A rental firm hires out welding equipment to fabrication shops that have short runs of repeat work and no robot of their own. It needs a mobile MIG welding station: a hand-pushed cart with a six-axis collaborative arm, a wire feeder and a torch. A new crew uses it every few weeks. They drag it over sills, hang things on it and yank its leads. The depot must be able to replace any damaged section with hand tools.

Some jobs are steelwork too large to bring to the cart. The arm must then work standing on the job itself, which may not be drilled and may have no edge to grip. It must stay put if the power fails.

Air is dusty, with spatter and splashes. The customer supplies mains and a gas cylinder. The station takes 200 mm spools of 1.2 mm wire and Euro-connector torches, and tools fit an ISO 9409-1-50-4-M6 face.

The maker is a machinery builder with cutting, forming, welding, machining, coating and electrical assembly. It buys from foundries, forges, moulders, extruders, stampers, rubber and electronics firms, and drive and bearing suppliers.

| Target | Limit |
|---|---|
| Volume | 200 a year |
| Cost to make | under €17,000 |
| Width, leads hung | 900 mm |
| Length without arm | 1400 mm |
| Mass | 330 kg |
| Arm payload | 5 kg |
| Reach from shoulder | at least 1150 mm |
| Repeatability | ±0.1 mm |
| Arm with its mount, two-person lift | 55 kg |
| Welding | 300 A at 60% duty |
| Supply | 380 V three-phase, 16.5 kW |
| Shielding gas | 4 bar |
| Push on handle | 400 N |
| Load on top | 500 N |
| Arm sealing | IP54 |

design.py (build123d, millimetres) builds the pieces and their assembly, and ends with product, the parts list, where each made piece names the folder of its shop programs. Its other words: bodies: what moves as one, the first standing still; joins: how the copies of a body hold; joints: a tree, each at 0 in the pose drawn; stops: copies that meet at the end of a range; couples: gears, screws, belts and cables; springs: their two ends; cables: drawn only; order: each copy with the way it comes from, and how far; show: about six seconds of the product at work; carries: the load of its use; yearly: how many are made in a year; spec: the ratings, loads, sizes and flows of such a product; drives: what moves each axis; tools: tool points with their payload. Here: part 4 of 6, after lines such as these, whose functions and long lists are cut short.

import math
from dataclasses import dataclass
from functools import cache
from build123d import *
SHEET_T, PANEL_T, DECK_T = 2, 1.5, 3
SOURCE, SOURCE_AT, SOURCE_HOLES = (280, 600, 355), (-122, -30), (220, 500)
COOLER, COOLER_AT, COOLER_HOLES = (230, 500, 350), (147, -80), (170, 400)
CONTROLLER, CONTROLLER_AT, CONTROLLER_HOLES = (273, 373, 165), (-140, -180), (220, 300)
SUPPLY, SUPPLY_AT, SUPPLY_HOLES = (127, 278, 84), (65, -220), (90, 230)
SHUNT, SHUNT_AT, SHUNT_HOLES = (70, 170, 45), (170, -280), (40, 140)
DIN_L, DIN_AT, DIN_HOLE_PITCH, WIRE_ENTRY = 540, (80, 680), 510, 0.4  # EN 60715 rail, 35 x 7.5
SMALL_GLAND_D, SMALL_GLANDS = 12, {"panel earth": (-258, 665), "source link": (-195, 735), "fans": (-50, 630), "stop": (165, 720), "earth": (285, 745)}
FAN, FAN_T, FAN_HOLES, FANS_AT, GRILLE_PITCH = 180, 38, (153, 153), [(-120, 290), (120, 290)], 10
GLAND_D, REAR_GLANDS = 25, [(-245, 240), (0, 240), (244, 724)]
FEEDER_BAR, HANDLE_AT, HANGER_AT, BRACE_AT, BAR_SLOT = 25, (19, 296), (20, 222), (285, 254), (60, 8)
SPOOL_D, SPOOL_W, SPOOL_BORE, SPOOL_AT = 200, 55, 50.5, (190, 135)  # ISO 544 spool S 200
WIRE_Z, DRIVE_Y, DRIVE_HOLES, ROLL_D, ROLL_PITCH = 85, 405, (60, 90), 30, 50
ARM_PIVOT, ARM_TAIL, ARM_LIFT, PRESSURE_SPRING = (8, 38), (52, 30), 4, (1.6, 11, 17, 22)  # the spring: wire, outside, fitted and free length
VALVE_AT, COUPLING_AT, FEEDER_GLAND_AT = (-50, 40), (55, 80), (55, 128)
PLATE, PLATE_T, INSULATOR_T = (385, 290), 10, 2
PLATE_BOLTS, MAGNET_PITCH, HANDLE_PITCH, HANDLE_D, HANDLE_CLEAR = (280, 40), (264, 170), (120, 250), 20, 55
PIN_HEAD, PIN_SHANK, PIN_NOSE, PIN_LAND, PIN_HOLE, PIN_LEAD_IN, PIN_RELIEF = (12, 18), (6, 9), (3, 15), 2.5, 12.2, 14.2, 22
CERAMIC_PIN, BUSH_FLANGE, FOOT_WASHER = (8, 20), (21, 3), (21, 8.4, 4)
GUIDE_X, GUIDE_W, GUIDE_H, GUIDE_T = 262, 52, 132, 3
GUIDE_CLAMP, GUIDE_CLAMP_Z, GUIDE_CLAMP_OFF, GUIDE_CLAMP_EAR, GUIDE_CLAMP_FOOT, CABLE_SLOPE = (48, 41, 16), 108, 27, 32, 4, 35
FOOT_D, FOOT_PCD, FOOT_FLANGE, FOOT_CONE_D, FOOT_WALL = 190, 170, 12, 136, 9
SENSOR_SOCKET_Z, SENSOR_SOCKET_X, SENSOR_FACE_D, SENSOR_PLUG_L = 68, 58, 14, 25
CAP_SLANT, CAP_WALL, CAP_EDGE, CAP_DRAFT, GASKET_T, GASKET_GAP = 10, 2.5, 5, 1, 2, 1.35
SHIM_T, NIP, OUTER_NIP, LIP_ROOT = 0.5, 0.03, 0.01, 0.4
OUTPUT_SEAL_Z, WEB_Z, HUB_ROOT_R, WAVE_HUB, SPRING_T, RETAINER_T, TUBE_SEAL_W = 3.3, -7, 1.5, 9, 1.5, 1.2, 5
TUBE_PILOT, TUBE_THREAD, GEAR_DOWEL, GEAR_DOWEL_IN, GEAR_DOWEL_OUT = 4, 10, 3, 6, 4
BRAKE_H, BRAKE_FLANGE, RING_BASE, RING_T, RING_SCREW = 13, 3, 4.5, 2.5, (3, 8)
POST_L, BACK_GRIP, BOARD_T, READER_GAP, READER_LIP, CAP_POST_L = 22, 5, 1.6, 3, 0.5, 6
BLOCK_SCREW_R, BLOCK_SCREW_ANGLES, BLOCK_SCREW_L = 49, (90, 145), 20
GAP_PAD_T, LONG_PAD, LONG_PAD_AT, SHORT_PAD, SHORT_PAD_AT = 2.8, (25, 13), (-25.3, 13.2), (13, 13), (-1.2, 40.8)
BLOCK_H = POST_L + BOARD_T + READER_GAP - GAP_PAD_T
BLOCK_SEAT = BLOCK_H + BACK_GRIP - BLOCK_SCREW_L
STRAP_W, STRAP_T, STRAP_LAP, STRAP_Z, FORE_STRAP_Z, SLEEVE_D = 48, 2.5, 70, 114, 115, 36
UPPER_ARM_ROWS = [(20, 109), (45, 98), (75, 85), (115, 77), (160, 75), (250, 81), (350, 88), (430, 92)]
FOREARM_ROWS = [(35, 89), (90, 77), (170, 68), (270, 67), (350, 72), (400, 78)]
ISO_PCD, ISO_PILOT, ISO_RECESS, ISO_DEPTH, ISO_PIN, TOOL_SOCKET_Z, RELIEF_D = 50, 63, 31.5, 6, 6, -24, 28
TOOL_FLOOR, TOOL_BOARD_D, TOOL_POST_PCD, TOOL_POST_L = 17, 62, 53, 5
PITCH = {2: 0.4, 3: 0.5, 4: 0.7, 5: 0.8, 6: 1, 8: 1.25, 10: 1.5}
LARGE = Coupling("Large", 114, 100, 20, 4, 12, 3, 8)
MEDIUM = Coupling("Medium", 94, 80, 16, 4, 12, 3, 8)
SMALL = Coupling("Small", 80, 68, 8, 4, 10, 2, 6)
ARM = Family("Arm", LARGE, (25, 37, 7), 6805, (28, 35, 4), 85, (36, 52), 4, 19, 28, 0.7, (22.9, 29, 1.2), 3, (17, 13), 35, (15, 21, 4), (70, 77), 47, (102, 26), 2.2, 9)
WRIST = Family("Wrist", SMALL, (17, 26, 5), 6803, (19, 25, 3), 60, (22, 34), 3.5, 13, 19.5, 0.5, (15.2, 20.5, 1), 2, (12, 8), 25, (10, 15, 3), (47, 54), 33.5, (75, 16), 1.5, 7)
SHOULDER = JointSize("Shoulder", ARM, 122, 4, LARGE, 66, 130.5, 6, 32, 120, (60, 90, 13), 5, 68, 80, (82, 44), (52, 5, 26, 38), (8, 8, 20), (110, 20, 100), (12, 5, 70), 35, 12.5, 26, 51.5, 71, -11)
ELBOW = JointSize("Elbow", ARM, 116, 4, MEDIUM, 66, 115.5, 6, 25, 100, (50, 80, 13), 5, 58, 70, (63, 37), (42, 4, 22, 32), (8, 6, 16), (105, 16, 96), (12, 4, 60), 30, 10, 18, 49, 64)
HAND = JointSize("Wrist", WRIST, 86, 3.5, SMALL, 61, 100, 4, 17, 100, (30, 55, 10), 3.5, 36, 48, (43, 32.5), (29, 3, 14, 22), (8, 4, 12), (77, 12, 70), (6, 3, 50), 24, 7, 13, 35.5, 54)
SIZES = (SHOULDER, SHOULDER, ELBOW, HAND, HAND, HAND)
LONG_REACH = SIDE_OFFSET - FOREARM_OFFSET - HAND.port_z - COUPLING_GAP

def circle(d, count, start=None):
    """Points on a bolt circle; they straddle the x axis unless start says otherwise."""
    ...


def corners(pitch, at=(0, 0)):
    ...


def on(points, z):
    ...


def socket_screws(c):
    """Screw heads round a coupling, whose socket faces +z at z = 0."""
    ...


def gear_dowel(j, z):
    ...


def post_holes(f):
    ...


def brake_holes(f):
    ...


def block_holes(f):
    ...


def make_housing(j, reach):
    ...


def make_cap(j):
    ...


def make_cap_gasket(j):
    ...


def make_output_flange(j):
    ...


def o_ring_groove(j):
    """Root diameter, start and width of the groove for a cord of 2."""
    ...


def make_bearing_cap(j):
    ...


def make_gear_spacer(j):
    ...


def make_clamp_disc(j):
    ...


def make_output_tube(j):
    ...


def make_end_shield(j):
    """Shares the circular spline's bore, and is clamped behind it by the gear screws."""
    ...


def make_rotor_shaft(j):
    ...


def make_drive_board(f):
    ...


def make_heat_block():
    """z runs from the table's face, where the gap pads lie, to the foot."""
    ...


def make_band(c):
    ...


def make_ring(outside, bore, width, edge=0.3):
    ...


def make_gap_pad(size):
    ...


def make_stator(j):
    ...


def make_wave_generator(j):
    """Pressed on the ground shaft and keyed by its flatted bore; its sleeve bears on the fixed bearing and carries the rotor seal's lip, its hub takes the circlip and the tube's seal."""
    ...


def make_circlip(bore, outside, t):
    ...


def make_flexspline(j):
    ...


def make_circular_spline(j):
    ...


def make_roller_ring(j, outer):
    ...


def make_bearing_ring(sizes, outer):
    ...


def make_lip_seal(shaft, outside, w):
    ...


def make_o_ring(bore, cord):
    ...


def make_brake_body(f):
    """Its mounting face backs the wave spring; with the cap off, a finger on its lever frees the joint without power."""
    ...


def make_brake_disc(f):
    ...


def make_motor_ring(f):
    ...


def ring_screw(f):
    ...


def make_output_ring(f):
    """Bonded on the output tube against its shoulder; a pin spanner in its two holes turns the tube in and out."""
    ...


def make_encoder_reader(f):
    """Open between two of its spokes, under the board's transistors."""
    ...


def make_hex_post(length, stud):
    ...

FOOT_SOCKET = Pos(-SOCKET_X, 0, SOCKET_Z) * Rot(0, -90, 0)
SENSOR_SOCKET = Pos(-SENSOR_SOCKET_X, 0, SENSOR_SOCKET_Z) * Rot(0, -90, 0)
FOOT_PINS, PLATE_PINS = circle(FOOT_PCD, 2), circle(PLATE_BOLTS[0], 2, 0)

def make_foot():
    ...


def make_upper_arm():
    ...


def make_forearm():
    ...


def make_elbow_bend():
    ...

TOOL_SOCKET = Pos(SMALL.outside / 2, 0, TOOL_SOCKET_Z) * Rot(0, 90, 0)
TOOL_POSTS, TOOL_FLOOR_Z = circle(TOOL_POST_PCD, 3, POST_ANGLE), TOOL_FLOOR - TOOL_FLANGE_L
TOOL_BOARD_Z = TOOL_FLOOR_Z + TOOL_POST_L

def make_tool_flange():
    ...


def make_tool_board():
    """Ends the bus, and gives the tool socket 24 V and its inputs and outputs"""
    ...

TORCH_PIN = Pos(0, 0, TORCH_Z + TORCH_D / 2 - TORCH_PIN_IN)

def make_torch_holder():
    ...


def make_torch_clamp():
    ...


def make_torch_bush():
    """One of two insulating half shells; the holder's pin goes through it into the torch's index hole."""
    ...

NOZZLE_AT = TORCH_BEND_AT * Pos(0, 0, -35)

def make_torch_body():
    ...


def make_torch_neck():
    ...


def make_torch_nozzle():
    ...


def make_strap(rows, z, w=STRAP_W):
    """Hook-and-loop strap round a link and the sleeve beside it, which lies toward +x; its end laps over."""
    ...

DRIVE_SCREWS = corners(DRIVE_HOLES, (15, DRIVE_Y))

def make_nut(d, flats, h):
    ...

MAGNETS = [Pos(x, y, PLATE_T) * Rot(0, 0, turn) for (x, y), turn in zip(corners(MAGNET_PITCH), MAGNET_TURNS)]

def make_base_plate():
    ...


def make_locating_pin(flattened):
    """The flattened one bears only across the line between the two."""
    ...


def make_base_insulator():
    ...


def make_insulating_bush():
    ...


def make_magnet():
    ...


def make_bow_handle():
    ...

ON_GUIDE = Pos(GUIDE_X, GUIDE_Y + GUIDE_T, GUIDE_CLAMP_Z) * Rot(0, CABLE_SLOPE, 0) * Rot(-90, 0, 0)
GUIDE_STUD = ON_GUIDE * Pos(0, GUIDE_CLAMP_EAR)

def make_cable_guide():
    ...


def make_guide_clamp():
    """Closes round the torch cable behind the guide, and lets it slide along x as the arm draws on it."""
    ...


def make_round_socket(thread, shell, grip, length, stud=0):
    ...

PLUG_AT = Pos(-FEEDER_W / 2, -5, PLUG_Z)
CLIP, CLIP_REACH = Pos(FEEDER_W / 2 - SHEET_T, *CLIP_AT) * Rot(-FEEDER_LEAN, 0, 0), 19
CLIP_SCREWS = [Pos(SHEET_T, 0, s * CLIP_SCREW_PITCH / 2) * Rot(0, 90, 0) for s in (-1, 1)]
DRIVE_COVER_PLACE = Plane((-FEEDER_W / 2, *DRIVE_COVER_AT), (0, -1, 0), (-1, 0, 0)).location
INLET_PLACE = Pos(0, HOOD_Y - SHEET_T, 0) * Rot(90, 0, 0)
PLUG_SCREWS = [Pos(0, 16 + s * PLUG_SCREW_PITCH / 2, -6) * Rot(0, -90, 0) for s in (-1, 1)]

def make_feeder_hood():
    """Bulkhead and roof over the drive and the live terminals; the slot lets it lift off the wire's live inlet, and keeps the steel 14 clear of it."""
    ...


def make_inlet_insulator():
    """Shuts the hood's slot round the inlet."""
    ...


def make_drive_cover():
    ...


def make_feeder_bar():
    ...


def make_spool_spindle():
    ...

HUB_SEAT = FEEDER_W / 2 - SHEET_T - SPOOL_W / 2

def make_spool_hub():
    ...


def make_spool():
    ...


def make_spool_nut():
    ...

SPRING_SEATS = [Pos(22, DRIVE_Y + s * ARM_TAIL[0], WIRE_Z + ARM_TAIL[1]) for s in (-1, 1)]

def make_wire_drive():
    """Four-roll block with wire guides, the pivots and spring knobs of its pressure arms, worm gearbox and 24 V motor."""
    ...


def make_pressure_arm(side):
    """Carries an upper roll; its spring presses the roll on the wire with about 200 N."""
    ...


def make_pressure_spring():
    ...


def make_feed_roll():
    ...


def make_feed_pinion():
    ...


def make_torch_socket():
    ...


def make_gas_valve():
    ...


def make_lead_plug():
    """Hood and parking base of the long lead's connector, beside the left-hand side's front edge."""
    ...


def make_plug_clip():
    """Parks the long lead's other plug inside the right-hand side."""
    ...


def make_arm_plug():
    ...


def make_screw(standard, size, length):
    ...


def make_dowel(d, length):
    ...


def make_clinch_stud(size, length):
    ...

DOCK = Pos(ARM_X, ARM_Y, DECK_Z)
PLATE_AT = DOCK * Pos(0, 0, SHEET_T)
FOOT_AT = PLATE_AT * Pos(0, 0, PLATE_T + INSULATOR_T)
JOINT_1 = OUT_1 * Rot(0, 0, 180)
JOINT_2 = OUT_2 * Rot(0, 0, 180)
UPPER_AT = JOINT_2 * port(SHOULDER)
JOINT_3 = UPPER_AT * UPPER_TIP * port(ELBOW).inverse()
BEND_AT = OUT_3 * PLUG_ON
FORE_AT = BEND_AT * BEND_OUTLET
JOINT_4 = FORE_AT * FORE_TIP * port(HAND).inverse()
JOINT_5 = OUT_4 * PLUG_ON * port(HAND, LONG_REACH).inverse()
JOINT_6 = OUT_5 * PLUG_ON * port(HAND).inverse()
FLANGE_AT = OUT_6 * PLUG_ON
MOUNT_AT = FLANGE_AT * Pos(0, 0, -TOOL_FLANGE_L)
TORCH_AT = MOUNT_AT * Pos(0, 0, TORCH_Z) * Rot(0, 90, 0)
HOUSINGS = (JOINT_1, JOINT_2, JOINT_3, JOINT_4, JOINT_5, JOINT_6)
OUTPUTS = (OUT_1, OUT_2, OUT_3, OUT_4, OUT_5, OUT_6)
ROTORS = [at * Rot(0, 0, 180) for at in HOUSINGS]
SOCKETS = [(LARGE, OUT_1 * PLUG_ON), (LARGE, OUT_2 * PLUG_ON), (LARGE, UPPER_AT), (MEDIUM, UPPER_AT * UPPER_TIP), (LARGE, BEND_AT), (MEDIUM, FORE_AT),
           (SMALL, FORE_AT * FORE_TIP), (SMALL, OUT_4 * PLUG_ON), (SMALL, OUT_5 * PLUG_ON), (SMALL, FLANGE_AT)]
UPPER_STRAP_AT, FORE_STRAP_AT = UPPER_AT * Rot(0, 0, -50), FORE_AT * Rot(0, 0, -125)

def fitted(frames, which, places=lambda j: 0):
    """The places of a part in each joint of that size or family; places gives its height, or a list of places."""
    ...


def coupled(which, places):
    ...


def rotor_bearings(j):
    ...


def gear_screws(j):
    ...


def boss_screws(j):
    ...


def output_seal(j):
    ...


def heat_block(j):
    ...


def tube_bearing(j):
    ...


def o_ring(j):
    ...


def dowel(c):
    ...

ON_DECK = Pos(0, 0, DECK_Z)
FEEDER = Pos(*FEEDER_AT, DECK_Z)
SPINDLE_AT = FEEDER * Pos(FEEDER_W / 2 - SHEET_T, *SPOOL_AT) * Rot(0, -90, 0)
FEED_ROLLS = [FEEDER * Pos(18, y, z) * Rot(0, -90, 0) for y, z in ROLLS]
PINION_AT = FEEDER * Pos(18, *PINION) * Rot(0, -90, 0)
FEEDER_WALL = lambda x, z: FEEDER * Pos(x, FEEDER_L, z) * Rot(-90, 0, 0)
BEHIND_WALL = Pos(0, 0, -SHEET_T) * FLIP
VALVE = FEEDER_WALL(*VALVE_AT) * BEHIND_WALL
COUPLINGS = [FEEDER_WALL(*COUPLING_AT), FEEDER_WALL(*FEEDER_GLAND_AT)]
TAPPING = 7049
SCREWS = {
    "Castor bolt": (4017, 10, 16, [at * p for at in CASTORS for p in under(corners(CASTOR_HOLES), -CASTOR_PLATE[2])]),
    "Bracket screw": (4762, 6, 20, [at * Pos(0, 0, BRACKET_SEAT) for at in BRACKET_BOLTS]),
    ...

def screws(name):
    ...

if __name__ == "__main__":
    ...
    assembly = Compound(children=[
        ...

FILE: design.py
        *[FEEDER * Pos(0, *at) * Rot(0, 0, 90) * Rot(0, a, 0) * make_feeder_bar() for at, a in ((HANDLE_AT, -90), (HANGER_AT, 90), (BRACE_AT, 90))],  # Feeder bar
        *screws("Feeder screw"),  # Feeder screw
        SPINDLE_AT * make_spool_spindle(),  # Spool spindle-1
        SPINDLE_AT * make_spool_hub(),  # Spool hub-1
        *screws("Spindle bolt"),  # Spindle bolt
        SPINDLE_AT * Pos(0, 0, HUB_SEAT) * make_spool(),  # Wire spool-1
        SPINDLE_AT * Pos(0, 0, HUB_SEAT + SPOOL_W) * make_spool_nut(),  # Spool nut-1
        FEEDER * make_wire_drive(),  # Wire drive-1
        PINION_AT * make_feed_pinion(),  # Feed pinion-1
        *[at * make_feed_roll() for at in FEED_ROLLS],  # Feed roll
        FEEDER * make_pressure_arm(-1),  # Inlet pressure arm-1
        FEEDER * make_pressure_arm(1),  # Outlet pressure arm-1
        *[FEEDER * at * make_pressure_spring() for at in SPRING_SEATS],  # Pressure spring
        *[FEEDER * at * make_clinch_stud(5, 16) for at in on(DRIVE_SCREWS, 0)],  # Drive stud
        *[FEEDER * at * make_nut(5, 8, 4.7) for at in on(DRIVE_SCREWS, SHEET_T + 8)],  # Drive nut
        FEEDER * make_feeder_hood(),  # Feeder hood-1
        FEEDER * INLET_PLACE * make_inlet_insulator(),  # Inlet insulator-1
        *screws("Inlet screw"),  # Inlet screw
        *screws("Hood screw"),  # Hood screw
        FEEDER * DRIVE_COVER_PLACE * make_drive_cover(),  # Drive cover-1
        *screws("Drive cover screw"),  # Drive cover screw
        FEEDER_WALL(0, WIRE_Z) * make_torch_socket(),  # Torch socket-1
        FEEDER_WALL(0, WIRE_Z) * BEHIND_WALL * make_nut(26, 34, 7),  # Torch socket nut-1
        COUPLINGS[0] * make_round_socket(20, 27, 10, 50, 22),  # Current coupling-1
        COUPLINGS[1] * make_round_socket(20, 27, 10, 50),  # Control coupling-1
        *[at * BEHIND_WALL * make_nut(20, 26, 5) for at in COUPLINGS],  # Coupling nut
        VALVE * make_gas_valve(),  # Gas valve-1
        FEEDER_WALL(*VALVE_AT) * make_nut(12, 17, 5),  # Valve nut-1
        FEEDER * PLUG_AT * make_lead_plug(),  # Lead plug-1
        *screws("Plug screw"),  # Plug screw
        *[FEEDER * PLUG_AT * at * BEHIND_WALL * make_nut(4, 7, 3.2) for at in PLUG_SCREWS],  # Plug nut
        FEEDER * CLIP * make_plug_clip(),  # Plug clip-1
        *screws("Clip screw"),  # Clip screw
        FEEDER * CLIP * Pos(-CLIP_REACH, 0, 0) * make_arm_plug(),  # Long lead plug-1

        PLATE_AT * make_base_plate(),  # Base plate-1
        *screws("Plate bolt"),  # Plate bolt
        DOCK * Pos(*PLATE_PINS[0], -DECK_T) * make_locating_pin(False),  # Plate pin-1
        DOCK * Pos(*PLATE_PINS[1], -DECK_T) * make_locating_pin(True),  # Flattened pin-1
        *[PLATE_AT * at * make_magnet() for at in MAGNETS],  # Switchable magnet
        *screws("Magnet screw"),  # Magnet screw
        *[PLATE_AT * Pos(0, s * HANDLE_PITCH[1] / 2, PLATE_T) * make_bow_handle() for s in (-1, 1)],  # Bow handle
        *screws("Handle screw"),  # Handle screw
        ON_DECK * make_cable_guide(),  # Cable guide-1
        ON_DECK * GUIDE_STUD * Pos(0, 0, -GUIDE_T) * make_clinch_stud(5, 16),  # Guide stud-1
        ON_DECK * ON_GUIDE * make_guide_clamp(),  # Guide clamp-1
        ON_DECK * GUIDE_STUD * Pos(0, 0, GUIDE_CLAMP_FOOT) * make_nut(5, 8, 4.7),  # Guide nut-1
        *screws("Guide screw"),  # Guide screw
        PLATE_AT * Pos(0, 0, PLATE_T) * make_base_insulator(),  # Base insulator-1
        FOOT_AT * make_foot(),  # Foot-1
        *[FOOT_AT * at * make_insulating_bush() for at in on(circle(FOOT_PCD, 4), FOOT_FLANGE)],  # Insulating bush
        *[FOOT_AT * at * make_ring(*FOOT_WASHER) for at in on(circle(FOOT_PCD, 4), FOOT_FLANGE + BUSH_FLANGE[1])],  # Foot washer
        *[PLATE_AT * at * make_dowel(*CERAMIC_PIN) for at in on(FOOT_PINS, 0)],  # Foot pin
        *screws("Foot bolt"),  # Foot bolt
        FOOT_AT * FOOT_SOCKET * make_round_socket(20, 27, 7, 60),  # Arm socket-1
        FOOT_AT * SENSOR_SOCKET * make_round_socket(8, 11, 7, SENSOR_PLUG_L),  # Sensor socket-1

        *[at * make_housing(SHOULDER, SHOULDER.reach) for at in (JOINT_1, JOINT_2)],  # Shoulder housing
        UPPER_AT * make_upper_arm(),  # Upper arm-1
        JOINT_3 * make_housing(ELBOW, ELBOW.reach),  # Elbow housing-1
        BEND_AT * make_elbow_bend(),  # Elbow bend-1
        FORE_AT * make_forearm(),  # Forearm-1
        *[at * make_housing(HAND, HAND.reach) for at in (JOINT_4, JOINT_6)],  # Wrist housing
        JOINT_5 * make_housing(HAND, LONG_REACH),  # Long wrist housing-1
        FLANGE_AT * make_tool_flange(),  # Tool flange-1
        FLANGE_AT * TOOL_SOCKET * make_round_socket(8, 11, 6, 12),  # Tool socket-1
        *[FLANGE_AT * at * make_hex_post(TOOL_POST_L, 5) for at in on(TOOL_POSTS, TOOL_FLOOR_Z)],  # Tool board post
        FLANGE_AT * Pos(0, 0, TOOL_BOARD_Z) * make_tool_board(),  # Tool board-1
        *screws("Tool board screw"),  # Tool board screw
        *[at * make_band(LARGE) for at in coupled([LARGE], lambda c: [Location()])],  # Large band
        *[at * make_band(MEDIUM) for at in coupled([MEDIUM], lambda c: [Location()])],  # Medium band
        *[at * make_band(SMALL) for at in coupled([SMALL], lambda c: [Location()])],  # Small band
        *[at * make_screw(10642, LARGE.screw, LARGE.screw_l) for at in coupled([LARGE, MEDIUM], socket_screws)],  # Arm link screw
        *[at * make_screw(10642, SMALL.screw, SMALL.screw_l) for at in coupled([SMALL], socket_screws)],  # Wrist link screw
        *[at * make_dowel(LARGE.dowel, LARGE.dowel_l) for at in coupled([LARGE, MEDIUM], dowel)],  # Arm link dowel
        *[at * make_dowel(SMALL.dowel, SMALL.dowel_l) for at in coupled([SMALL], dowel)],  # Wrist link dowel

        *[at * make_stator(SHOULDER) for at in fitted(HOUSINGS, SHOULDER, lambda j: j.stack_z)],  # Shoulder stator
        *[at * make_ring(*reversed(ARM.rotor), SHOULDER.stack) for at in fitted(HOUSINGS, SHOULDER, lambda j: j.stack_z)],  # Shoulder rotor
        *[at * make_rotor_shaft(SHOULDER) for at in fitted(ROTORS, SHOULDER)],  # Shoulder rotor shaft
        *[at * make_end_shield(SHOULDER) for at in fitted(HOUSINGS, SHOULDER, lambda j: j.gear_z)],  # Arm end shield
        *[at * make_wave_generator(SHOULDER) for at in fitted(ROTORS, SHOULDER)],  # Shoulder wave generator
        *[at * make_circular_spline(SHOULDER) for at in fitted(HOUSINGS, SHOULDER)],  # Shoulder circular spline
        *[at * make_flexspline(SHOULDER) for at in fitted(OUTPUTS, SHOULDER)],  # Shoulder flexspline
        *[at * make_gear_spacer(SHOULDER) for at in fitted(HOUSINGS, SHOULDER)],  # Shoulder gear spacer
        *[at * make_dowel(GEAR_DOWEL, SHOULDER.gear_dowel_l) for at in fitted(HOUSINGS, SHOULDER, lambda j: [gear_dowel(j, j.spline_z - GEAR_DOWEL_IN)])],  # Shoulder spline dowel
        *[at * make_bearing_cap(SHOULDER) for at in fitted(HOUSINGS, SHOULDER)],  # Shoulder bearing cap
        *[at * make_ring(SHOULDER.roller[1] - 0.2, SHOULDER.roller_lip, SHIM_T, 0) for at in fitted(HOUSINGS, SHOULDER, lambda j: j.roller_end)],  # Shoulder cap shim
        *[at * make_o_ring(o_ring_groove(SHOULDER)[0], 2) for at in fitted(HOUSINGS, SHOULDER, o_ring)],  # Shoulder O-ring
        *[at * make_screw(4762, *SHOULDER.gear_screws[1:]) for at in fitted(HOUSINGS, SHOULDER, gear_screws)],  # Shoulder gear screw
        *[at * make_output_flange(SHOULDER) for at in fitted(OUTPUTS, SHOULDER)],  # Shoulder output flange
        *[at * make_ring(SHOULDER.hub_shoulder, SHOULDER.roller[0] + 0.2, SHIM_T, 0) for at in fitted(OUTPUTS, SHOULDER, lambda j: j.roller_z - SHIM_T)],  # Shoulder bearing shim
        *[at * make_clamp_disc(SHOULDER) for at in fitted(OUTPUTS, SHOULDER, lambda j: j.roller_end)],  # Shoulder clamp disc
        *[at * make_screw(4762, *SHOULDER.boss_screws[1:]) for at in fitted(OUTPUTS, SHOULDER, boss_screws)],  # Shoulder boss screw
        *[at * make_output_tube(SHOULDER) for at in fitted(OUTPUTS, SHOULDER)],  # Shoulder output tube
        *[at * make_cap_gasket(SHOULDER) for at in fitted(HOUSINGS, SHOULDER, lambda j: [j.rim * Pos(0, 0, (GASKET_GAP - GASKET_T) / 2)])],  # Shoulder cap gasket
        *[at * make_cap(SHOULDER) for at in fitted(HOUSINGS, SHOULDER)],  # Shoulder cap
        *[at * make_roller_ring(SHOULDER, True) for at in fitted(HOUSINGS, SHOULDER, lambda j: j.roller_z)],  # Arm roller outer ring
        *[at * make_roller_ring(SHOULDER, False) for at in fitted(OUTPUTS, SHOULDER, lambda j: j.roller_z)],  # Arm roller inner ring
        *[at * make_lip_seal(SHOULDER.hub_shoulder, SHOULDER.roller_lip, 3) for at in fitted(HOUSINGS, SHOULDER, output_seal)],  # Arm output seal
        JOINT_1 * Pos(0, 0, SHOULDER.back_z) * make_brake_body(ARM),  # Base brake-1
        ROTORS[0] * Pos(0, 0, SHOULDER.back_z) * make_brake_disc(ARM),  # Base brake disc-1
        JOINT_2 * Pos(0, 0, SHOULDER.back_z) * make_brake_body(ARM),  # Arm brake-1
        ROTORS[1] * Pos(0, 0, SHOULDER.back_z) * make_brake_disc(ARM),  # Arm brake disc-1

        *[at * make_stator(ELBOW) for at in fitted(HOUSINGS, ELBOW, lambda j: j.stack_z)],  # Elbow stator
        *[at * make_ring(*reversed(ARM.rotor), ELBOW.stack) for at in fitted(HOUSINGS, ELBOW, lambda j: j.stack_z)],  # Elbow rotor
        *[at * make_rotor_shaft(ELBOW) for at in fitted(ROTORS, ELBOW)],  # Elbow rotor shaft
        *[at * make_end_shield(ELBOW) for at in fitted(HOUSINGS, ELBOW, lambda j: j.gear_z)],  # Elbow end shield
        *[at * make_wave_generator(ELBOW) for at in fitted(ROTORS, ELBOW)],  # Elbow wave generator
        *[at * make_circular_spline(ELBOW) for at in fitted(HOUSINGS, ELBOW)],  # Elbow circular spline
        *[at * make_flexspline(ELBOW) for at in fitted(OUTPUTS, ELBOW)],  # Elbow flexspline
        *[at * make_gear_spacer(ELBOW) for at in fitted(HOUSINGS, ELBOW)],  # Elbow gear spacer
        *[at * make_dowel(GEAR_DOWEL, ELBOW.gear_dowel_l) for at in fitted(HOUSINGS, ELBOW, lambda j: [gear_dowel(j, j.spline_z - GEAR_DOWEL_IN)])],  # Elbow spline dowel
        *[at * make_bearing_cap(ELBOW) for at in fitted(HOUSINGS, ELBOW)],  # Elbow bearing cap
        *[at * make_ring(ELBOW.roller[1] - 0.2, ELBOW.roller_lip, SHIM_T, 0) for at in fitted(HOUSINGS, ELBOW, lambda j: j.roller_end)],  # Elbow cap shim
        *[at * make_o_ring(o_ring_groove(ELBOW)[0], 2) for at in fitted(HOUSINGS, ELBOW, o_ring)],  # Elbow O-ring
        *[at * make_screw(4762, *ELBOW.gear_screws[1:]) for at in fitted(HOUSINGS, ELBOW, gear_screws)],  # Elbow gear screw
        *[at * make_output_flange(ELBOW) for at in fitted(OUTPUTS, ELBOW)],  # Elbow output flange
        *[at * make_ring(ELBOW.hub_shoulder, ELBOW.roller[0] + 0.2, SHIM_T, 0) for at in fitted(OUTPUTS, ELBOW, lambda j: j.roller_z - SHIM_T)],  # Elbow bearing shim
        *[at * make_clamp_disc(ELBOW) for at in fitted(OUTPUTS, ELBOW, lambda j: j.roller_end)],  # Elbow clamp disc
        *[at * make_screw(4762, *ELBOW.boss_screws[1:]) for at in fitted(OUTPUTS, ELBOW, boss_screws)],  # Elbow boss screw
        *[at * make_output_tube(ELBOW) for at in fitted(OUTPUTS, ELBOW)],  # Elbow output tube
        *[at * make_cap_gasket(ELBOW) for at in fitted(HOUSINGS, ELBOW, lambda j: [j.rim * Pos(0, 0, (GASKET_GAP - GASKET_T) / 2)])],  # Elbow cap gasket
        *[at * make_cap(ELBOW) for at in fitted(HOUSINGS, ELBOW)],  # Elbow cap
        *[at * make_roller_ring(ELBOW, True) for at in fitted(HOUSINGS, ELBOW, lambda j: j.roller_z)],  # Elbow roller outer ring
        *[at * make_roller_ring(ELBOW, False) for at in fitted(OUTPUTS, ELBOW, lambda j: j.roller_z)],  # Elbow roller inner ring
        *[at * make_lip_seal(ELBOW.hub_shoulder, ELBOW.roller_lip, 3) for at in fitted(HOUSINGS, ELBOW, output_seal)],  # Elbow output seal
        *[at * make_brake_body(ELBOW.family) for at in fitted(HOUSINGS, ELBOW, lambda j: j.back_z)],  # Elbow brake
        *[at * make_brake_disc(ELBOW.family) for at in fitted(ROTORS, ELBOW, lambda j: j.back_z)],  # Elbow brake disc

        *[at * make_stator(HAND) for at in fitted(HOUSINGS, HAND, lambda j: j.stack_z)],  # Wrist stator
        *[at * make_ring(*reversed(WRIST.rotor), HAND.stack) for at in fitted(HOUSINGS, HAND, lambda j: j.stack_z)],  # Wrist rotor
        *[at * make_rotor_shaft(HAND) for at in fitted(ROTORS, HAND)],  # Wrist rotor shaft
        *[at * make_end_shield(HAND) for at in fitted(HOUSINGS, HAND, lambda j: j.gear_z)],  # Wrist end shield
        *[at * make_wave_generator(HAND) for at in fitted(ROTORS, HAND)],  # Wrist wave generator
        *[at * make_circular_spline(HAND) for at in fitted(HOUSINGS, HAND)],  # Wrist circular spline
        *[at * make_flexspline(HAND) for at in fitted(OUTPUTS, HAND)],  # Wrist flexspline
        *[at * make_gear_spacer(HAND) for at in fitted(HOUSINGS, HAND)],  # Wrist gear spacer
        *[at * make_dowel(GEAR_DOWEL, HAND.gear_dowel_l) for at in fitted(HOUSINGS, HAND, lambda j: [gear_dowel(j, j.spline_z - GEAR_DOWEL_IN)])],  # Wrist spline dowel
        *[at * make_bearing_cap(HAND) for at in fitted(HOUSINGS, HAND)],  # Wrist bearing cap
        *[at * make_ring(HAND.roller[1] - 0.2, HAND.roller_lip, SHIM_T, 0) for at in fitted(HOUSINGS, HAND, lambda j: j.roller_end)],  # Wrist cap shim
        *[at * make_o_ring(o_ring_groove(HAND)[0], 2) for at in fitted(HOUSINGS, HAND, o_ring)],  # Wrist O-ring
        *[at * make_screw(4762, *HAND.gear_screws[1:]) for at in fitted(HOUSINGS, HAND, gear_screws)],  # Wrist gear screw
        *[at * make_output_flange(HAND) for at in fitted(OUTPUTS, HAND)],  # Wrist output flange
        *[at * make_ring(HAND.hub_shoulder, HAND.roller[0] + 0.2, SHIM_T, 0) for at in fitted(OUTPUTS, HAND, lambda j: j.roller_z - SHIM_T)],  # Wrist bearing shim
        *[at * make_clamp_disc(HAND) for at in fitted(OUTPUTS, HAND, lambda j: j.roller_end)],  # Wrist clamp disc
        *[at * make_screw(4762, *HAND.boss_screws[1:]) for at in fitted(OUTPUTS, HAND, boss_screws)],  # Wrist boss screw
        *[at * make_output_tube(HAND) for at in fitted(OUTPUTS, HAND)],  # Wrist output tube
        *[at * make_cap_gasket(HAND) for at in fitted(HOUSINGS, HAND, lambda j: [j.rim * Pos(0, 0, (GASKET_GAP - GASKET_T) / 2)])],  # Wrist cap gasket
        *[at * make_cap(HAND) for at in fitted(HOUSINGS, HAND)],  # Wrist cap
        *[at * make_roller_ring(HAND, True) for at in fitted(HOUSINGS, HAND, lambda j: j.roller_z)],  # Wrist roller outer ring
        *[at * make_roller_ring(HAND, False) for at in fitted(OUTPUTS, HAND, lambda j: j.roller_z)],  # Wrist roller inner ring
        *[at * make_lip_seal(HAND.hub_shoulder, HAND.roller_lip, 3) for at in fitted(HOUSINGS, HAND, output_seal)],  # Wrist output seal
        *[at * make_brake_body(HAND.family) for at in fitted(HOUSINGS, HAND, lambda j: j.back_z)],  # Wrist brake
        *[at * make_brake_disc(HAND.family) for at in fitted(ROTORS, HAND, lambda j: j.back_z)],  # Wrist brake disc

        *[at * make_lip_seal(*ARM.seal) for at in fitted(HOUSINGS, ARM, lambda j: j.gear_z)],  # Arm rotor seal
        *[at * make_bearing_ring(ARM.bearing, True) for at in fitted(HOUSINGS, ARM, rotor_bearings)],  # Arm bearing outer ring
        *[at * make_bearing_ring(ARM.bearing, False) for at in fitted(HOUSINGS, ARM, rotor_bearings)],  # Arm bearing inner ring
        *[at * make_circlip(*ARM.retainer) for at in fitted(HOUSINGS, ARM, lambda j: j.retainer_z)],  # Arm retaining ring
        *[at * make_ring(ARM.bearing[1] - 0.5, ARM.bearing[1] - 4.5, SPRING_T, 0.2) for at in fitted(HOUSINGS, ARM, lambda j: j.spring_z)],  # Arm wave spring
        *[at * make_circlip(*ARM.circlip) for at in fitted(ROTORS, ARM, lambda j: j.cam_z - ARM.circlip[2])],  # Arm circlip
        *[at * make_lip_seal(ARM.tube[0], ARM.tube_seal, TUBE_SEAL_W) for at in fitted(ROTORS, ARM, lambda j: j.wave_z)],  # Arm tube seal
        *[at * make_motor_ring(ARM) for at in fitted(ROTORS, ARM, lambda j: j.ring_z)],  # Arm motor encoder ring
        *[at * ring_screw(ARM) * make_screw(4026, *RING_SCREW) for at in fitted(ROTORS, ARM, lambda j: j.ring_z)],  # Arm set screw
        *[at * make_output_ring(ARM) for at in fitted(OUTPUTS, ARM, lambda j: j.output_ring_z)],  # Arm output encoder ring
        *[at * make_encoder_reader(ARM) for at in fitted(HOUSINGS, ARM, lambda j: j.reader_z)],  # Arm encoder reader
        *[at * make_bearing_ring(ARM.tube_bearing, True) for at in fitted(HOUSINGS, ARM, tube_bearing)],  # Arm tube bearing outer ring
        *[at * make_bearing_ring(ARM.tube_bearing, False) for at in fitted(OUTPUTS, ARM, tube_bearing)],  # Arm tube bearing inner ring
        *[at * make_drive_board(ARM) for at in fitted(HOUSINGS, ARM, lambda j: [j.board])],  # Arm drive board
        *[at * make_heat_block() for at in fitted(HOUSINGS, ARM, heat_block)],  # Arm heat block
        *[at * make_screw(4762, 3, BLOCK_SCREW_L) for at in fitted(HOUSINGS, ARM, lambda j: on(block_holes(ARM), j.back_z + BLOCK_H - BLOCK_SEAT))],  # Arm block screw
        *[at * Pos(*LONG_PAD_AT) * make_gap_pad(LONG_PAD) for at in fitted(HOUSINGS, ARM, heat_block)],  # Arm long gap pad
        *[at * Pos(*SHORT_PAD_AT) * make_gap_pad(SHORT_PAD) for at in fitted(HOUSINGS, ARM, heat_block)],  # Arm short gap pad

        *[at * make_lip_seal(*WRIST.seal) for at in fitted(HOUSINGS, WRIST, lambda j: j.gear_z)],  # Wrist rotor seal
        *[at * make_bearing_ring(WRIST.bearing, True) for at in fitted(HOUSINGS, WRIST, rotor_bearings)],  # Wrist bearing outer ring
        *[at * make_bearing_ring(WRIST.bearing, False) for at in fitted(HOUSINGS, WRIST, rotor_bearings)],  # Wrist bearing inner ring
        *[at * make_circlip(*WRIST.retainer) for at in fitted(HOUSINGS, WRIST, lambda j: j.retainer_z)],  # Wrist retaining ring
        *[at * make_ring(WRIST.bearing[1] - 0.5, WRIST.bearing[1] - 4.5, SPRING_T, 0.2) for at in fitted(HOUSINGS, WRIST, lambda j: j.spring_z)],  # Wrist wave spring
        *[at * make_circlip(*WRIST.circlip) for at in fitted(ROTORS, WRIST, lambda j: j.cam_z - WRIST.circlip[2])],  # Wrist circlip
        *[at * make_lip_seal(WRIST.tube[0], WRIST.tube_seal, TUBE_SEAL_W) for at in fitted(ROTORS, WRIST, lambda j: j.wave_z)],  # Wrist tube seal
        *[at * make_motor_ring(WRIST) for at in fitted(ROTORS, WRIST, lambda j: j.ring_z)],  # Wrist motor encoder ring
        *[at * ring_screw(WRIST) * make_screw(4026, *RING_SCREW) for at in fitted(ROTORS, WRIST, lambda j: j.ring_z)],  # Wrist set screw
        *[at * make_output_ring(WRIST) for at in fitted(OUTPUTS, WRIST, lambda j: j.output_ring_z)],  # Wrist output encoder ring
        *[at * make_encoder_reader(WRIST) for at in fitted(HOUSINGS, WRIST, lambda j: j.reader_z)],  # Wrist encoder reader
        *[at * make_bearing_ring(WRIST.tube_bearing, True) for at in fitted(HOUSINGS, WRIST, tube_bearing)],  # Wrist tube bearing outer ring
        *[at * make_bearing_ring(WRIST.tube_bearing, False) for at in fitted(OUTPUTS, WRIST, tube_bearing)],  # Wrist tube bearing inner ring
        *[at * make_drive_board(WRIST) for at in fitted(HOUSINGS, WRIST, lambda j: [j.board])],  # Wrist drive board

        *[at * make_dowel(GEAR_DOWEL, GEAR_DOWEL_IN + GEAR_DOWEL_OUT) for at in fitted(HOUSINGS, None, lambda j: [gear_dowel(j, j.clamp_z - GEAR_DOWEL_OUT)])],  # Spacer dowel
        *[at * make_screw(4762, 3, 8) for at in fitted(HOUSINGS, None, lambda j: on(brake_holes(j.family), j.back_z + BRAKE_FLANGE))],  # Brake screw
        *[at * make_hex_post(POST_L, BACK_GRIP) for at in fitted(HOUSINGS, None, lambda j: on(post_holes(j.family), j.back_z))],  # Board post
        *[at * make_hex_post(CAP_POST_L, 10) for at in fitted(HOUSINGS, None, lambda j: on(post_holes(j.family), j.board_z + BOARD_T))],  # Cap post
        *[at * make_screw(7380, 3, 6) for at in fitted(HOUSINGS, None, lambda j: on(post_holes(j.family), j.cap_seat_z))],  # Cap screw

        MOUNT_AT * make_torch_holder(),  # Torch holder-1
        MOUNT_AT * Pos(0, ISO_PCD / 2, -7) * make_dowel(ISO_PIN, 14),  # Holder dowel-1
        *screws("Holder screw"),  # Holder screw
        MOUNT_AT * make_torch_clamp(),  # Torch clamp-1
        *screws("Clamp screw"),  # Clamp screw
        MOUNT_AT * TORCH_PIN * make_dowel(*CERAMIC_PIN),  # Torch pin-1
        *[TORCH_AT * Rot(0, 0, a) * make_torch_bush() for a in (180, 0)],  # Torch bush
        TORCH_AT * make_torch_body(),  # Torch body-1
        TORCH_AT * make_torch_neck(),  # Torch neck-1
        TORCH_AT * NOZZLE_AT * make_torch_nozzle(),  # Torch nozzle-1

        UPPER_STRAP_AT * make_strap(tuple(UPPER_ARM_ROWS), STRAP_Z),  # Upper strap-1
        FORE_STRAP_AT * make_strap(tuple(FOREARM_ROWS), FORE_STRAP_Z),  # Forearm strap-1
    ])


# ================================================================ the pieces
BLACK, RED, ORANGE, WHITE, GREEN = "#16191b paint", "#d93a3c paint", "#e2582e paint", "#ecebee paint", "#5aa345"
STEEL, SHEET, CAST, ALLOY, HARD_ALLOY = "mild steel S235", "steel DC01", "aluminium A356", "aluminium 6061-T6", "aluminium 7075-T6"
AXES = ("base", "shoulder", "elbow", "wrist 1", "wrist 2", "wrist 3")
LINKS = ("cart", "shoulder link", "upper arm link", "forearm link", "wrist 1 link", "wrist 2 link", "tool link")
HOUSED, DRIVEN = [LINKS[k] for k in (1, 2, 2, 3, 4, 5)], [LINKS[k] for k in (0, 1, 3, 4, 5, 6)]
MOTORS = {SHOULDER: ("85 x 26, 48 V 700 W, 2.7 Nm at 16 A, 4 Nm at 24 A peak", 620, 210), ELBOW: ("85 x 18, 48 V 500 W, 1.6 Nm at 12 A, 2.2 Nm at 17 A peak", 460, 150), HAND: ("60 x 13, 48 V 170 W, 0.55 Nm at 4.5 A, 0.85 Nm at 7 A peak", 190, 50)}
GEAR_GRAMS = {SHOULDER: (520, 140, 230), ELBOW: (480, 70, 120), HAND: (240, 30, 45)}
RATINGS = {SHOULDER: (220, 330, 120), ELBOW: (100, 150, 180), HAND: (31, 55, 180)}  # rated and peak N m at 70% gear efficiency, degrees a second


def made(name, material, finish, **more):
    return {name: {"folder": name.lower().replace(" ", "_"), "material": material, "finish": finish, **more}}


def bought(name, what, finish=None, grams=None, material=None, threads=None, **more):
    facts = {"bought": what, "finish": finish, "grams": grams, "material": material, "threads": threads, **more}
    return {name: {k: v for k, v in facts.items() if v}}


def thread(male, d, z0, z1, at=Location(), pitch=None):
    return {"male": male, "d": d, "pitch": pitch or PITCH[d], "from": spot(at, 0, 0, z0), "to": spot(at, 0, 0, z1)}


def spot(frame, x=0, y=0, z=0):
    return [round(v, 3) for v in (frame * Pos(x, y, z)).position]


def way(frame, x=0, y=0, z=1):
    return [round(v, 5) for v in ((frame * Pos(x, y, z)).position - frame.position).normalized()]


def feet(holes, size):
    return [thread(False, size, 0, 12, at) for at in on(corners(holes), 0)]


def size_pieces(j):
    n, (motor, stator_g, rotor_g), (ring_g, cup_g, wave_g) = j.name, MOTORS[j], GEAR_GRAMS[j]
    gear = f"strain wave gear component set, cup type, size {j.gear}, {j.ratio}:1, flanges and bore to order"
    d, seat = j.family.tube_thread, j.nose_z - TUBE_PILOT
    return (made(f"{n} housing", CAST, WHITE) | made(f"{n} cap", "ABS", f"{GREEN} plastic") | made(f"{n} cap gasket", "foam", "black foam")
            | made(f"{n} rotor shaft", "alloy steel 42CrMo4", "steel")
            | made(f"{n} output tube", "stainless steel 304", "stainless steel", threads=[thread(True, d, seat - 2, seat - TUBE_THREAD + 1, pitch=1)])
            | made(f"{n} output flange", HARD_ALLOY, "aluminium", threads=[thread(False, d, seat, seat - TUBE_THREAD, pitch=1)])
            | made(f"{n} bearing cap", HARD_ALLOY, "aluminium") | made(f"{n} gear spacer", ALLOY, "aluminium") | made(f"{n} clamp disc", "spring steel", "steel")
            | bought(f"{n} stator", f"frameless servo motor {motor}, with winding thermistor", "copper", stator_g, "steel") | bought(f"{n} rotor", f"frameless servo motor {motor}, with winding thermistor", "blackened steel", rotor_g, "steel")
            | bought(f"{n} circular spline", gear, "steel", ring_g, "steel") | bought(f"{n} flexspline", gear, "steel", cup_g, "steel")
            | bought(f"{n} wave generator", gear, "blackened steel", wave_g, "steel")
            | bought(f"{n} bearing shim", f"precision shim {j.roller[0]} x {j.hub_shoulder}, from a set of 0.5 to 0.6 in steps of 0.02", "steel", None, "steel")
            | bought(f"{n} cap shim", f"precision shim {j.roller_lip} x {j.roller[1]}, from a set of 0.5 to 0.6 in steps of 0.01", "steel", None, "steel")
            | bought(f"{n} O-ring", f"ORING {o_ring_groove(j)[0]}x2") | bought(f"{n} spline dowel", f"ISO2338 {GEAR_DOWEL}x{j.gear_dowel_l}")
            | bought(f"{n} gear screw", "ISO4762 M{1}x{2}".format(*j.gear_screws)) | bought(f"{n} boss screw", "ISO4762 M{1}x{2}".format(*j.boss_screws)))


def brake_pieces(n, grams, newton_metres):
    brake = f"spring-applied holding brake 48 V, {newton_metres} Nm, with hand release"
    return bought(f"{n} brake", brake, "blackened steel", round(0.85 * grams), "steel") | bought(f"{n} brake disc", brake, "steel", round(0.15 * grams), "steel")


def rated_pieces(n, j, roller_g, brake_g, brake_nm):
    """End shield, output bearing and brake, which go with the gear."""
    roller = "crossed roller bearing RB{0}{2}, {0} x {1} x {2}".format(*j.roller)
    return (made(f"{n} end shield", ALLOY, "aluminium") | brake_pieces(n, brake_g, brake_nm)
            | bought(f"{n} roller outer ring", roller, "steel", round(0.6 * roller_g), "steel") | bought(f"{n} roller inner ring", roller, "steel", round(0.4 * roller_g), "steel")
            | bought(f"{n} output seal", f"lip seal {j.hub_shoulder} x {j.roller_lip} x 3", "black rubber", 5, "rubber NBR"))


def family_pieces(f, spring_t, spring_free):
    n, c, (screw_d, screw_l) = f.name, f.output, RING_SCREW
    pilot = "thin-section ball bearing {} x {} x {}".format(*f.tube_bearing)
    return (made(f"{n} drive board", "FR4", "green")
            | bought(f"{n} bearing outer ring", f"BEARING {f.bearing_no}") | bought(f"{n} bearing inner ring", f"BEARING {f.bearing_no}")
            | bought(f"{n} tube bearing outer ring", pilot, "steel", None, "steel") | bought(f"{n} tube bearing inner ring", pilot, "steel", None, "steel")
            | bought(f"{n} rotor seal", "lip seal {} x {} x {}".format(*f.seal), "black rubber", 2, "rubber NBR")
            | bought(f"{n} tube seal", f"lip seal {f.tube[0]} x {f.tube_seal} x {TUBE_SEAL_W}", "black rubber", 4, "rubber NBR")
            | bought(f"{n} wave spring", f"wave spring washer {spring_t} for a {f.bearing[1]} bore, three waves, free height {spring_free}", "blackened steel", 0.5, "spring steel")
            | bought(f"{n} retaining ring", f"bevelled retaining ring for a {f.bearing[1]} bore", "blackened steel", None, "spring steel", flexible=True)
            | bought(f"{n} circlip", f"circlip DIN 471 {f.shaft_end} x {f.circlip[2]}", "blackened steel", None, "spring steel", flexible=True)
            | bought(f"{n} set screw", f"ISO4026 M{screw_d}x{screw_l}")
            | bought(f"{n} motor encoder ring", "magnetic encoder ring on a hub, 17 bit", "blackened steel", 22, "steel", [thread(False, screw_d, 0, 0.3 - screw_l, ring_screw(f))])
            | bought(f"{n} output encoder ring", "magnetic encoder ring, absolute, 19 bit", "blackened steel", 6, "steel")
            | bought(f"{n} encoder reader", "dual encoder read head 3.3 V, two separate channels, on a carrier with a bearing seat", "green plastic", 12, "aluminium")
            | bought(f"{n} link screw", f"ISO10642 M{c.screw}x{c.screw_l}") | bought(f"{n} link dowel", f"ISO2338 {c.dowel}x{c.dowel_l}"))


def lock_nut(name, d, h, material="brass", pitch=1.5):
    return bought(name, f"lock nut M{d}x{pitch}", "nickel" if material == "brass" else "black plastic", None, material, [thread(False, d, 0, h, pitch=pitch)])


CASTOR = "swivel castor 100 x 40, trail 35, with total brake, polyurethane tread, 200 kg"
WIRE_DRIVE = "four-roll wire drive with worm gearbox and motor 24 V 80 W, 2 to 20 m/min, insulated from its foot, with springs {0} x {1}, free length {3}, 16 N/mm".format(*PRESSURE_SPRING)
TORCH = "robot MIG torch 350 A, water cooled, 22 degree neck, index hole, with 6 m sleeved cable"
STOP, SWITCH = "emergency stop button 22 mm, two break contacts", "main switch 3-pole 40 A 400 V, 22 mm fixing, with terminal shrouds"
PIECES = {}
for entry in [
    *(made(name, STEEL, BLACK) for name in ("Long rail", "Rail cap", "Shelf rail", "Cross rail", "Upright", "Castor pad", "Arm pad", "Floor", "Shelf", "Right post", "Left post", "Rear post",
                                            "Bar doubler", "Sill", "Sill bar", "Lintel", "Door keeper", "Fascia", "Head cap", "Deck", "Pendant holster", "Lead hook", "Base plate", "Cable guide",
                                            "Rear sill", "Dock seat", "Tray lug", "Tray stop")),
    made("Control tray", "galvanised steel DX51D", "zinc steel"), made("Inlet insulator", "phenolic laminate", "#b9a24a plastic"),
    *(made(name, SHEET, RED) for name in ("Door", "Side panel", "Rear panel", "Service cover")), made("Drive cover", SHEET, ORANGE),
    *(made(name, STEEL, ORANGE) for name in ("Feeder base", "Feeder right side", "Feeder left side", "Feeder bar", "Feeder hood")),
    *(made(name, CAST, WHITE) for name in ("Foot", "Upper arm", "Elbow bend", "Forearm", "Long wrist housing")),
    *(made(f"{c.name} band", "silicone", f"{GREEN} rubber") for c in (LARGE, MEDIUM, SMALL)),
    *(made(name, ALLOY, "aluminium") for name in ("Tool flange", "Torch holder", "Torch clamp")),
    made("Push bar", "stainless steel 304", "stainless steel"), made("Bar bracket", ALLOY, BLACK),
    made("Base insulator", "phenolic laminate", "#b9a24a plastic"), made("Torch bush", "phenolic laminate", "#6b4423 plastic"),
    *map(size_pieces, (SHOULDER, ELBOW, HAND)), family_pieces(ARM, 0.4, 3.3), family_pieces(WRIST, 0.3, 2.5), made("Tool board", "FR4", "green"),
    rated_pieces("Arm", SHOULDER, 300, 380, 3.2), rated_pieces("Elbow", ELBOW, 270, 380, 1.5), rated_pieces("Wrist", HAND, 120, 170, 0.6), brake_pieces("Base", 380, 1),
    made("Arm heat block", ALLOY, "aluminium"), bought("Arm block screw", f"ISO4762 M3x{BLOCK_SCREW_L}"),
    *(bought(f"Arm {name} gap pad", "soft thermal gap pad {} x {} x 3, 6 W/mK, insulating, self-adhesive".format(*size), "grey rubber", None, "silicone") for name, size in (("long", LONG_PAD), ("short", SHORT_PAD))),
    *(bought(name, f"TAPPING {size}x{length}" if standard == TAPPING else f"ISO{standard} M{size}x{length}") for name, (standard, size, length, _) in SCREWS.items()),
    bought("Brake screw", "ISO4762 M3x8"), bought("Cap screw", "ISO7380 M3x6"), bought("Holder dowel", "ISO2338 6x14"), bought("Clinch nut", "CLINCH M5"), bought("Plug nut", "ISO4032 M4"), bought("Earth nut", "ISO4032 M5"),
    *(bought(name, "locating pin DIN 6321 form {}, {} x {}, hardened".format(form, *PIN_HEAD), "steel", None, "steel") for name, form in (("Plate pin", "B"), ("Flattened pin", "C"))),
    *(bought(f"{name} stud", "STUD M5x16") | bought(f"{name} nut", "ISO4032 M5") for name in ("Drive", "Guide")),
    bought("Guide clamp", f"sliding conduit holder {SLEEVE_D} with hinged lid and rounded mouths, M5 fixing", "black plastic", 12, "PA6"),
    bought("Foot washer", "thick washer DIN 7349 8.4", "zinc steel", None, "steel"),
    bought("Board post", f"hex spacer M3 x {POST_L}, male-female", "brass", None, "brass", [thread(True, 3, 0, -5), thread(False, 3, POST_L, POST_L - 5)]),
    bought("Tool board post", f"hex spacer M3 x {TOOL_POST_L}, male-female", "brass", None, "brass", [thread(True, 3, 0, -5), thread(False, 3, TOOL_POST_L, 1)]),
    bought("Spacer dowel", f"ISO2338 {GEAR_DOWEL}x{GEAR_DOWEL_IN + GEAR_DOWEL_OUT}"),
    *(bought(name, "ceramic locating pin {} x {}, zirconia".format(*CERAMIC_PIN), "white plastic", 6, "ceramic") for name in ("Foot pin", "Torch pin")),
    bought("Cap post", f"hex spacer M3 x {CAP_POST_L}, male-female, long stud", "brass", None, "brass", [thread(True, 3, 0, -10), thread(False, 3, CAP_POST_L, CAP_POST_L - 5)]),
    bought("Latch body", "flush slide latch 30 x 47, spring loaded", "#c4c6c4 plastic", 9, "ABS"), bought("Latch bolt", "flush slide latch 30 x 47, spring loaded", "#a9aca9 plastic", 8, "ABS"),
    bought("Castor plate", CASTOR, "zinc steel", 480, "steel"), bought("Castor fork", CASTOR, "zinc steel", 575, "steel"),
    bought("Castor wheel", CASTOR, "#b9c4cf plastic", 170, "PA6"), bought("Castor tyre", CASTOR, "#8d8884 rubber", 140, "TPU"),
    bought("Welding source", "inverter MIG source 380 V 14.4 kVA, 350 A at 60%, with fan, thermal cut-out and an input for the cooler's flow switch", "#3b4650 paint", 40000, "steel", feet(SOURCE_HOLES, 6)),
    bought("Water cooler", "torch water cooler 380 V 370 W with flow switch, 9 litres, filled", "#c9ced2 paint", 25000, "steel", feet(COOLER_HOLES, 6)),
    bought("Controller", "cobot controller 24 V with 48 V bus output, CAN, safety inputs and welding interface", "#d5d8da paint", 12000, "steel", feet(CONTROLLER_HOLES, 5)),
    bought("Drive supply", "power supply 380 V to 48 V 32 A, 1500 W, current limited", "aluminium", 3000, "aluminium", feet(SUPPLY_HOLES, 5)),
    bought("Brake shunt", "shunt regulator 54 V with 200 W resistor and discharge terminal", "aluminium", 700, "aluminium", feet(SHUNT_HOLES, 5)),
    bought("Earth lug", "ring lug M5 for 6 mm2, earth", "zinc steel", 3, "copper"), bought("Earth washer", "serrated lock washer DIN 6798 5.3", "zinc steel", 0.3, "steel"),
    bought("DIN rail", f"mounting rail EN 60715 35 x 7.5 x {DIN_L}", "zinc steel", 150, "steel"),
    bought("Terminal block", "rail terminal block 3-pole 63 A", "grey plastic", 200, "PA6"), bought("Earth block", "rail earth terminal block, 8 ways for 6 mm2, bonded to its rail", "#9acd32 plastic", 150, "PA6"),
    bought("Main breaker", "circuit breaker 3-pole C32, 400 V", "white plastic", 360, "PA6"),
    bought("Control breaker", "circuit breaker 3-pole C6, 400 V", "white plastic", 360, "PA6"), bought("Bus breaker", "circuit breaker 1-pole C16, 60 V DC", "white plastic", 120, "PA6"),
    bought("Control supply", "rail power supply 380 V to 24 V 10 A", "#2f5fa8 plastic", 600, "PA6"), bought("Safety relay", "two-channel safety relay 24 V with manual reset, instant and delayed contacts", "yellow plastic", 200, "PA6"),
    bought("Contactor", "DC contactor 60 V 63 A, coil 24 V, mirror and break contacts", "#2f5fa8 plastic", 450, "PA6"),
    bought("Source contactor", "contactor 3-pole 400 V 38 A, coil 24 V, mirror contact", "#2f5fa8 plastic", 450, "PA6"),
    bought("Exhaust fan", f"fan 24 V 18 W, {FAN} x {FAN} x {FAN_T}, 400 m3/h, with finger guard", "black plastic", 600, "PA6"),
    bought("Filter fan", "filter fan 24 V 5 W, 55 m3/h, IP54, snap-in", "grey plastic", 450, "ABS"), bought("Outlet filter", "outlet filter IP54, snap-in", "grey plastic", 120, "ABS"),
    bought("Arm outlet", "heavy-duty socket 10-pole, 48 V 35 A, CAN and hold loop, with the hood of the arm's lead", "grey paint", 330, "aluminium"),
    bought("Stop button", STOP, "red plastic", 40, "PA6", [thread(True, 22, 0, -12, pitch=1.5)]), bought("Stop contacts", STOP, "black plastic", 30, "PA6"),
    bought("Main switch", SWITCH, "yellow plastic", 70, "PA6", [thread(True, 22, 0, -12, pitch=1.5)]), bought("Switch block", SWITCH, "black plastic", 140, "PA6"),
    bought("Gland", "cable gland M25, with inserts for one to three leads", "black plastic", 20, "PA6", [thread(True, GLAND_D, 0, -11, pitch=1.5)]),
    bought("Small gland", "cable gland M12", "black plastic", 4, "PA6", [thread(True, SMALL_GLAND_D, 0, -11, pitch=1.5)]), lock_nut("Small gland nut", SMALL_GLAND_D, 5, "PA6"),
    lock_nut("Button nut", 22, 6, "PA6"), lock_nut("Gland nut", GLAND_D, 6, "PA6"), lock_nut("Torch socket nut", 26, 7), lock_nut("Coupling nut", 20, 5), lock_nut("Valve nut", 12, 5, pitch=1),
    bought("Pendant", "teach pendant 24 V with stop button, reset key and enabling switch", "dark grey plastic", 1400, "ABS"),
    bought("Work clamp", "welding work clamp 400 A", "copper", 550, "steel"), bought("Mains plug", "plug IEC 60309 3P+E 32 A 400 V", "red plastic", 280, "PA6"),
    bought("Spool spindle", "spool hub with friction brake", "black plastic", 220, "PA6", [thread(False, 10, 0, 16)]),
    bought("Spool hub", "spool hub with friction brake", "black plastic", 200, "PA6", [thread(True, 50, HUB_SEAT + SPOOL_W - 4, 126, pitch=3)]),
    bought("Spool nut", "spool hub nut", "black plastic", 30, "PA6", [thread(False, 50, 0, 14, pitch=3)]), bought("Wire spool", "welding wire 1.2 on spool S 200, 5 kg", "copper", 5300, "steel"),
    bought("Wire drive", WIRE_DRIVE, "dark grey plastic", 2900, "aluminium"), bought("Feed pinion", WIRE_DRIVE, "steel", 45, "steel"), bought("Feed roll", WIRE_DRIVE, "steel", 100, "steel"),
    *(bought(f"{end} pressure arm", WIRE_DRIVE, "aluminium", 35, "aluminium") for end in ("Inlet", "Outlet")),
    bought("Pressure spring", WIRE_DRIVE, "steel", 3, "spring steel"),
    bought("Torch socket", "Euro torch socket in its insulating flange, with the torch's plug and its two water tails", "black plastic", 380, "PA6", [thread(True, 26, 0, -14, pitch=1.5)]),
    bought("Current coupling", "insulated welding coupling 400 A for 70 mm2, with its plug", "black plastic", 190, "PA6", [thread(True, 20, 0, -10, pitch=1.5)]),
    bought("Control coupling", "keyed panel socket 7-pole 10 A, with its plug", "black plastic", 70, "PA6", [thread(True, 20, 0, -10, pitch=1.5)]),
    bought("Gas valve", "gas solenoid valve 24 V 5 W", "brass", 130, "brass", [thread(True, 12, 0, -10, pitch=1)]),
    bought("Lead plug", "heavy-duty connector 10-pole on its parking base", "black plastic", 300, "aluminium"),
    bought("Long lead plug", "keyed hybrid plug M23, 48 V 30 A, CAN and hold loop", "nickel", 80, "brass"),
    bought("Plug clip", "pipe clip 27 on a tapped plate", "black plastic", 10, "PA6", [thread(False, 4, -SHEET_T, -SHEET_T - 5, at) for at in CLIP_SCREWS]),
    bought("Switchable magnet", "switchable magnet, 500 kgf, with non-magnetic flange and two-channel hold sensor 24 V", "dark grey paint", 3200, "steel"),
    bought("Bow handle", f"bow handle {HANDLE_PITCH[0]}, bar {HANDLE_D}, M8", "black plastic", 200, "aluminium", [thread(False, 8, 0, 18, Pos(s * HANDLE_PITCH[0] / 2, 0, 0)) for s in (-1, 1)]),
    bought("Insulating bush", "insulating bush M8 x 13.5 with flange 21 x 3, glass epoxy", "#b9a24a plastic", 3, "phenolic laminate"),
    bought("Arm socket", "keyed hybrid socket M23, 48 V 30 A, CAN and hold loop, with its plug", "nickel", 140, "brass", [thread(True, 20, 0, -7, pitch=1.5)]),
    bought("Sensor socket", "keyed panel socket M8, 6-pole, 30 V, with its plug", "nickel", 12, "brass", [thread(True, 8, 0, -7, pitch=1)]),
    bought("Tool socket", "keyed panel socket M8, 8-pole, 30 V, with lead and plug", "nickel", 6, "brass", [thread(True, 8, 0, -6, pitch=1)]),
    bought("Torch body", TORCH, "black plastic", 520, "PA6"), bought("Torch neck", TORCH, "chrome", 260, "brass"), bought("Torch nozzle", TORCH, "copper", 130, "copper"),
    bought("Upper strap", "hook-and-loop cable strap 50 x 450", "#1c1c2c fabric", 25, "fabric"), bought("Forearm strap", "hook-and-loop cable strap 50 x 400", "#1c1c2c fabric", 22, "fabric"),
]:
    PIECES |= entry


# ================================================================ names of copies
def copies(name, count, first=1):
    return [f"{name}-{k}" for k in range(first, first + count)]


def parts(n, kind):
    """The copies of that kind in joint n (0 to 5)."""
    if kind == "housing":
        return [("Shoulder housing-1", "Shoulder housing-2", "Elbow housing-1", "Wrist housing-1", "Long wrist housing-1", "Wrist housing-2")[n]]
    named = lambda k: next((name for name in (f"{AXES[k].capitalize()} {kind}", f"{SIZES[k].name} {kind}", f"{SIZES[k].family.name} {kind}", kind.capitalize()) if name in PIECES), None)
    j = SIZES[n]
    count = {"gear screw": j.gear_screws[0], "boss screw": j.boss_screws[0], "bearing outer ring": 2, "bearing inner ring": 2, "block screw": 2,
             "brake screw": 3, "board post": 3, "cap post": 3, "cap screw": 3}.get(kind, 1)
    return copies(named(n), count, 1 + count * sum(named(k) == named(n) for k in range(n))) if named(n) else []


def all_parts(n, kinds):
    return [copy for kind in kinds for copy in parts(n, kind)]


def link_parts(k):
    """Screws, dowel and band of coupling k."""
    c, before = SOCKETS[k][0], [other for other, _ in SOCKETS[:k]]
    family, like = "Wrist" if c is SMALL else "Arm", [other for other in before if (other is SMALL) == (c is SMALL)]
    return copies(f"{family} link screw", c.screws, 1 + sum(other.screws for other in like)), f"{family} link dowel-{len(like) + 1}", f"{c.name} band-{before.count(c) + 1}"


STILL = ("housing", "stator", "circular spline", "gear spacer", "spline dowel", "spacer dowel", "bearing cap", "O-ring", "gear screw", "cap gasket", "cap", "roller outer ring", "output seal",
         "end shield", "rotor seal", "bearing outer ring", "retaining ring", "wave spring", "brake", "encoder reader", "tube bearing outer ring", "drive board",
         "cap shim", "heat block", "block screw", "long gap pad", "short gap pad", "brake screw", "board post", "cap post", "cap screw")
SPINNING = ("rotor shaft", "rotor", "wave generator", "circlip", "tube seal", "bearing inner ring", "brake disc", "motor encoder ring", "set screw")
TURNING = ("output flange", "bearing shim", "roller inner ring", "clamp disc", "flexspline", "boss screw", "output tube", "output encoder ring", "tube bearing inner ring")
SOCKET_OWNERS = ["Foot-1", *(parts(n, "housing")[0] for n in (0, 1, 2)), "Elbow bend-1", "Elbow bend-1", *(parts(n, "housing")[0] for n in (3, 4, 5)), "Tool flange-1"]
SOCKET_LINKS = [LINKS[k] for k in (0, 1, 2, 2, 3, 3, 3, 4, 5, 6)]
TORCH_PARTS = ["Torch body-1", "Torch neck-1", "Torch nozzle-1"]

BODIES = {link: [] for link in LINKS}
for n, axis in enumerate(AXES):
    BODIES[HOUSED[n]] += all_parts(n, STILL)
    BODIES[DRIVEN[n]] += all_parts(n, TURNING)
    BODIES[f"{axis} rotor"] = all_parts(n, SPINNING)
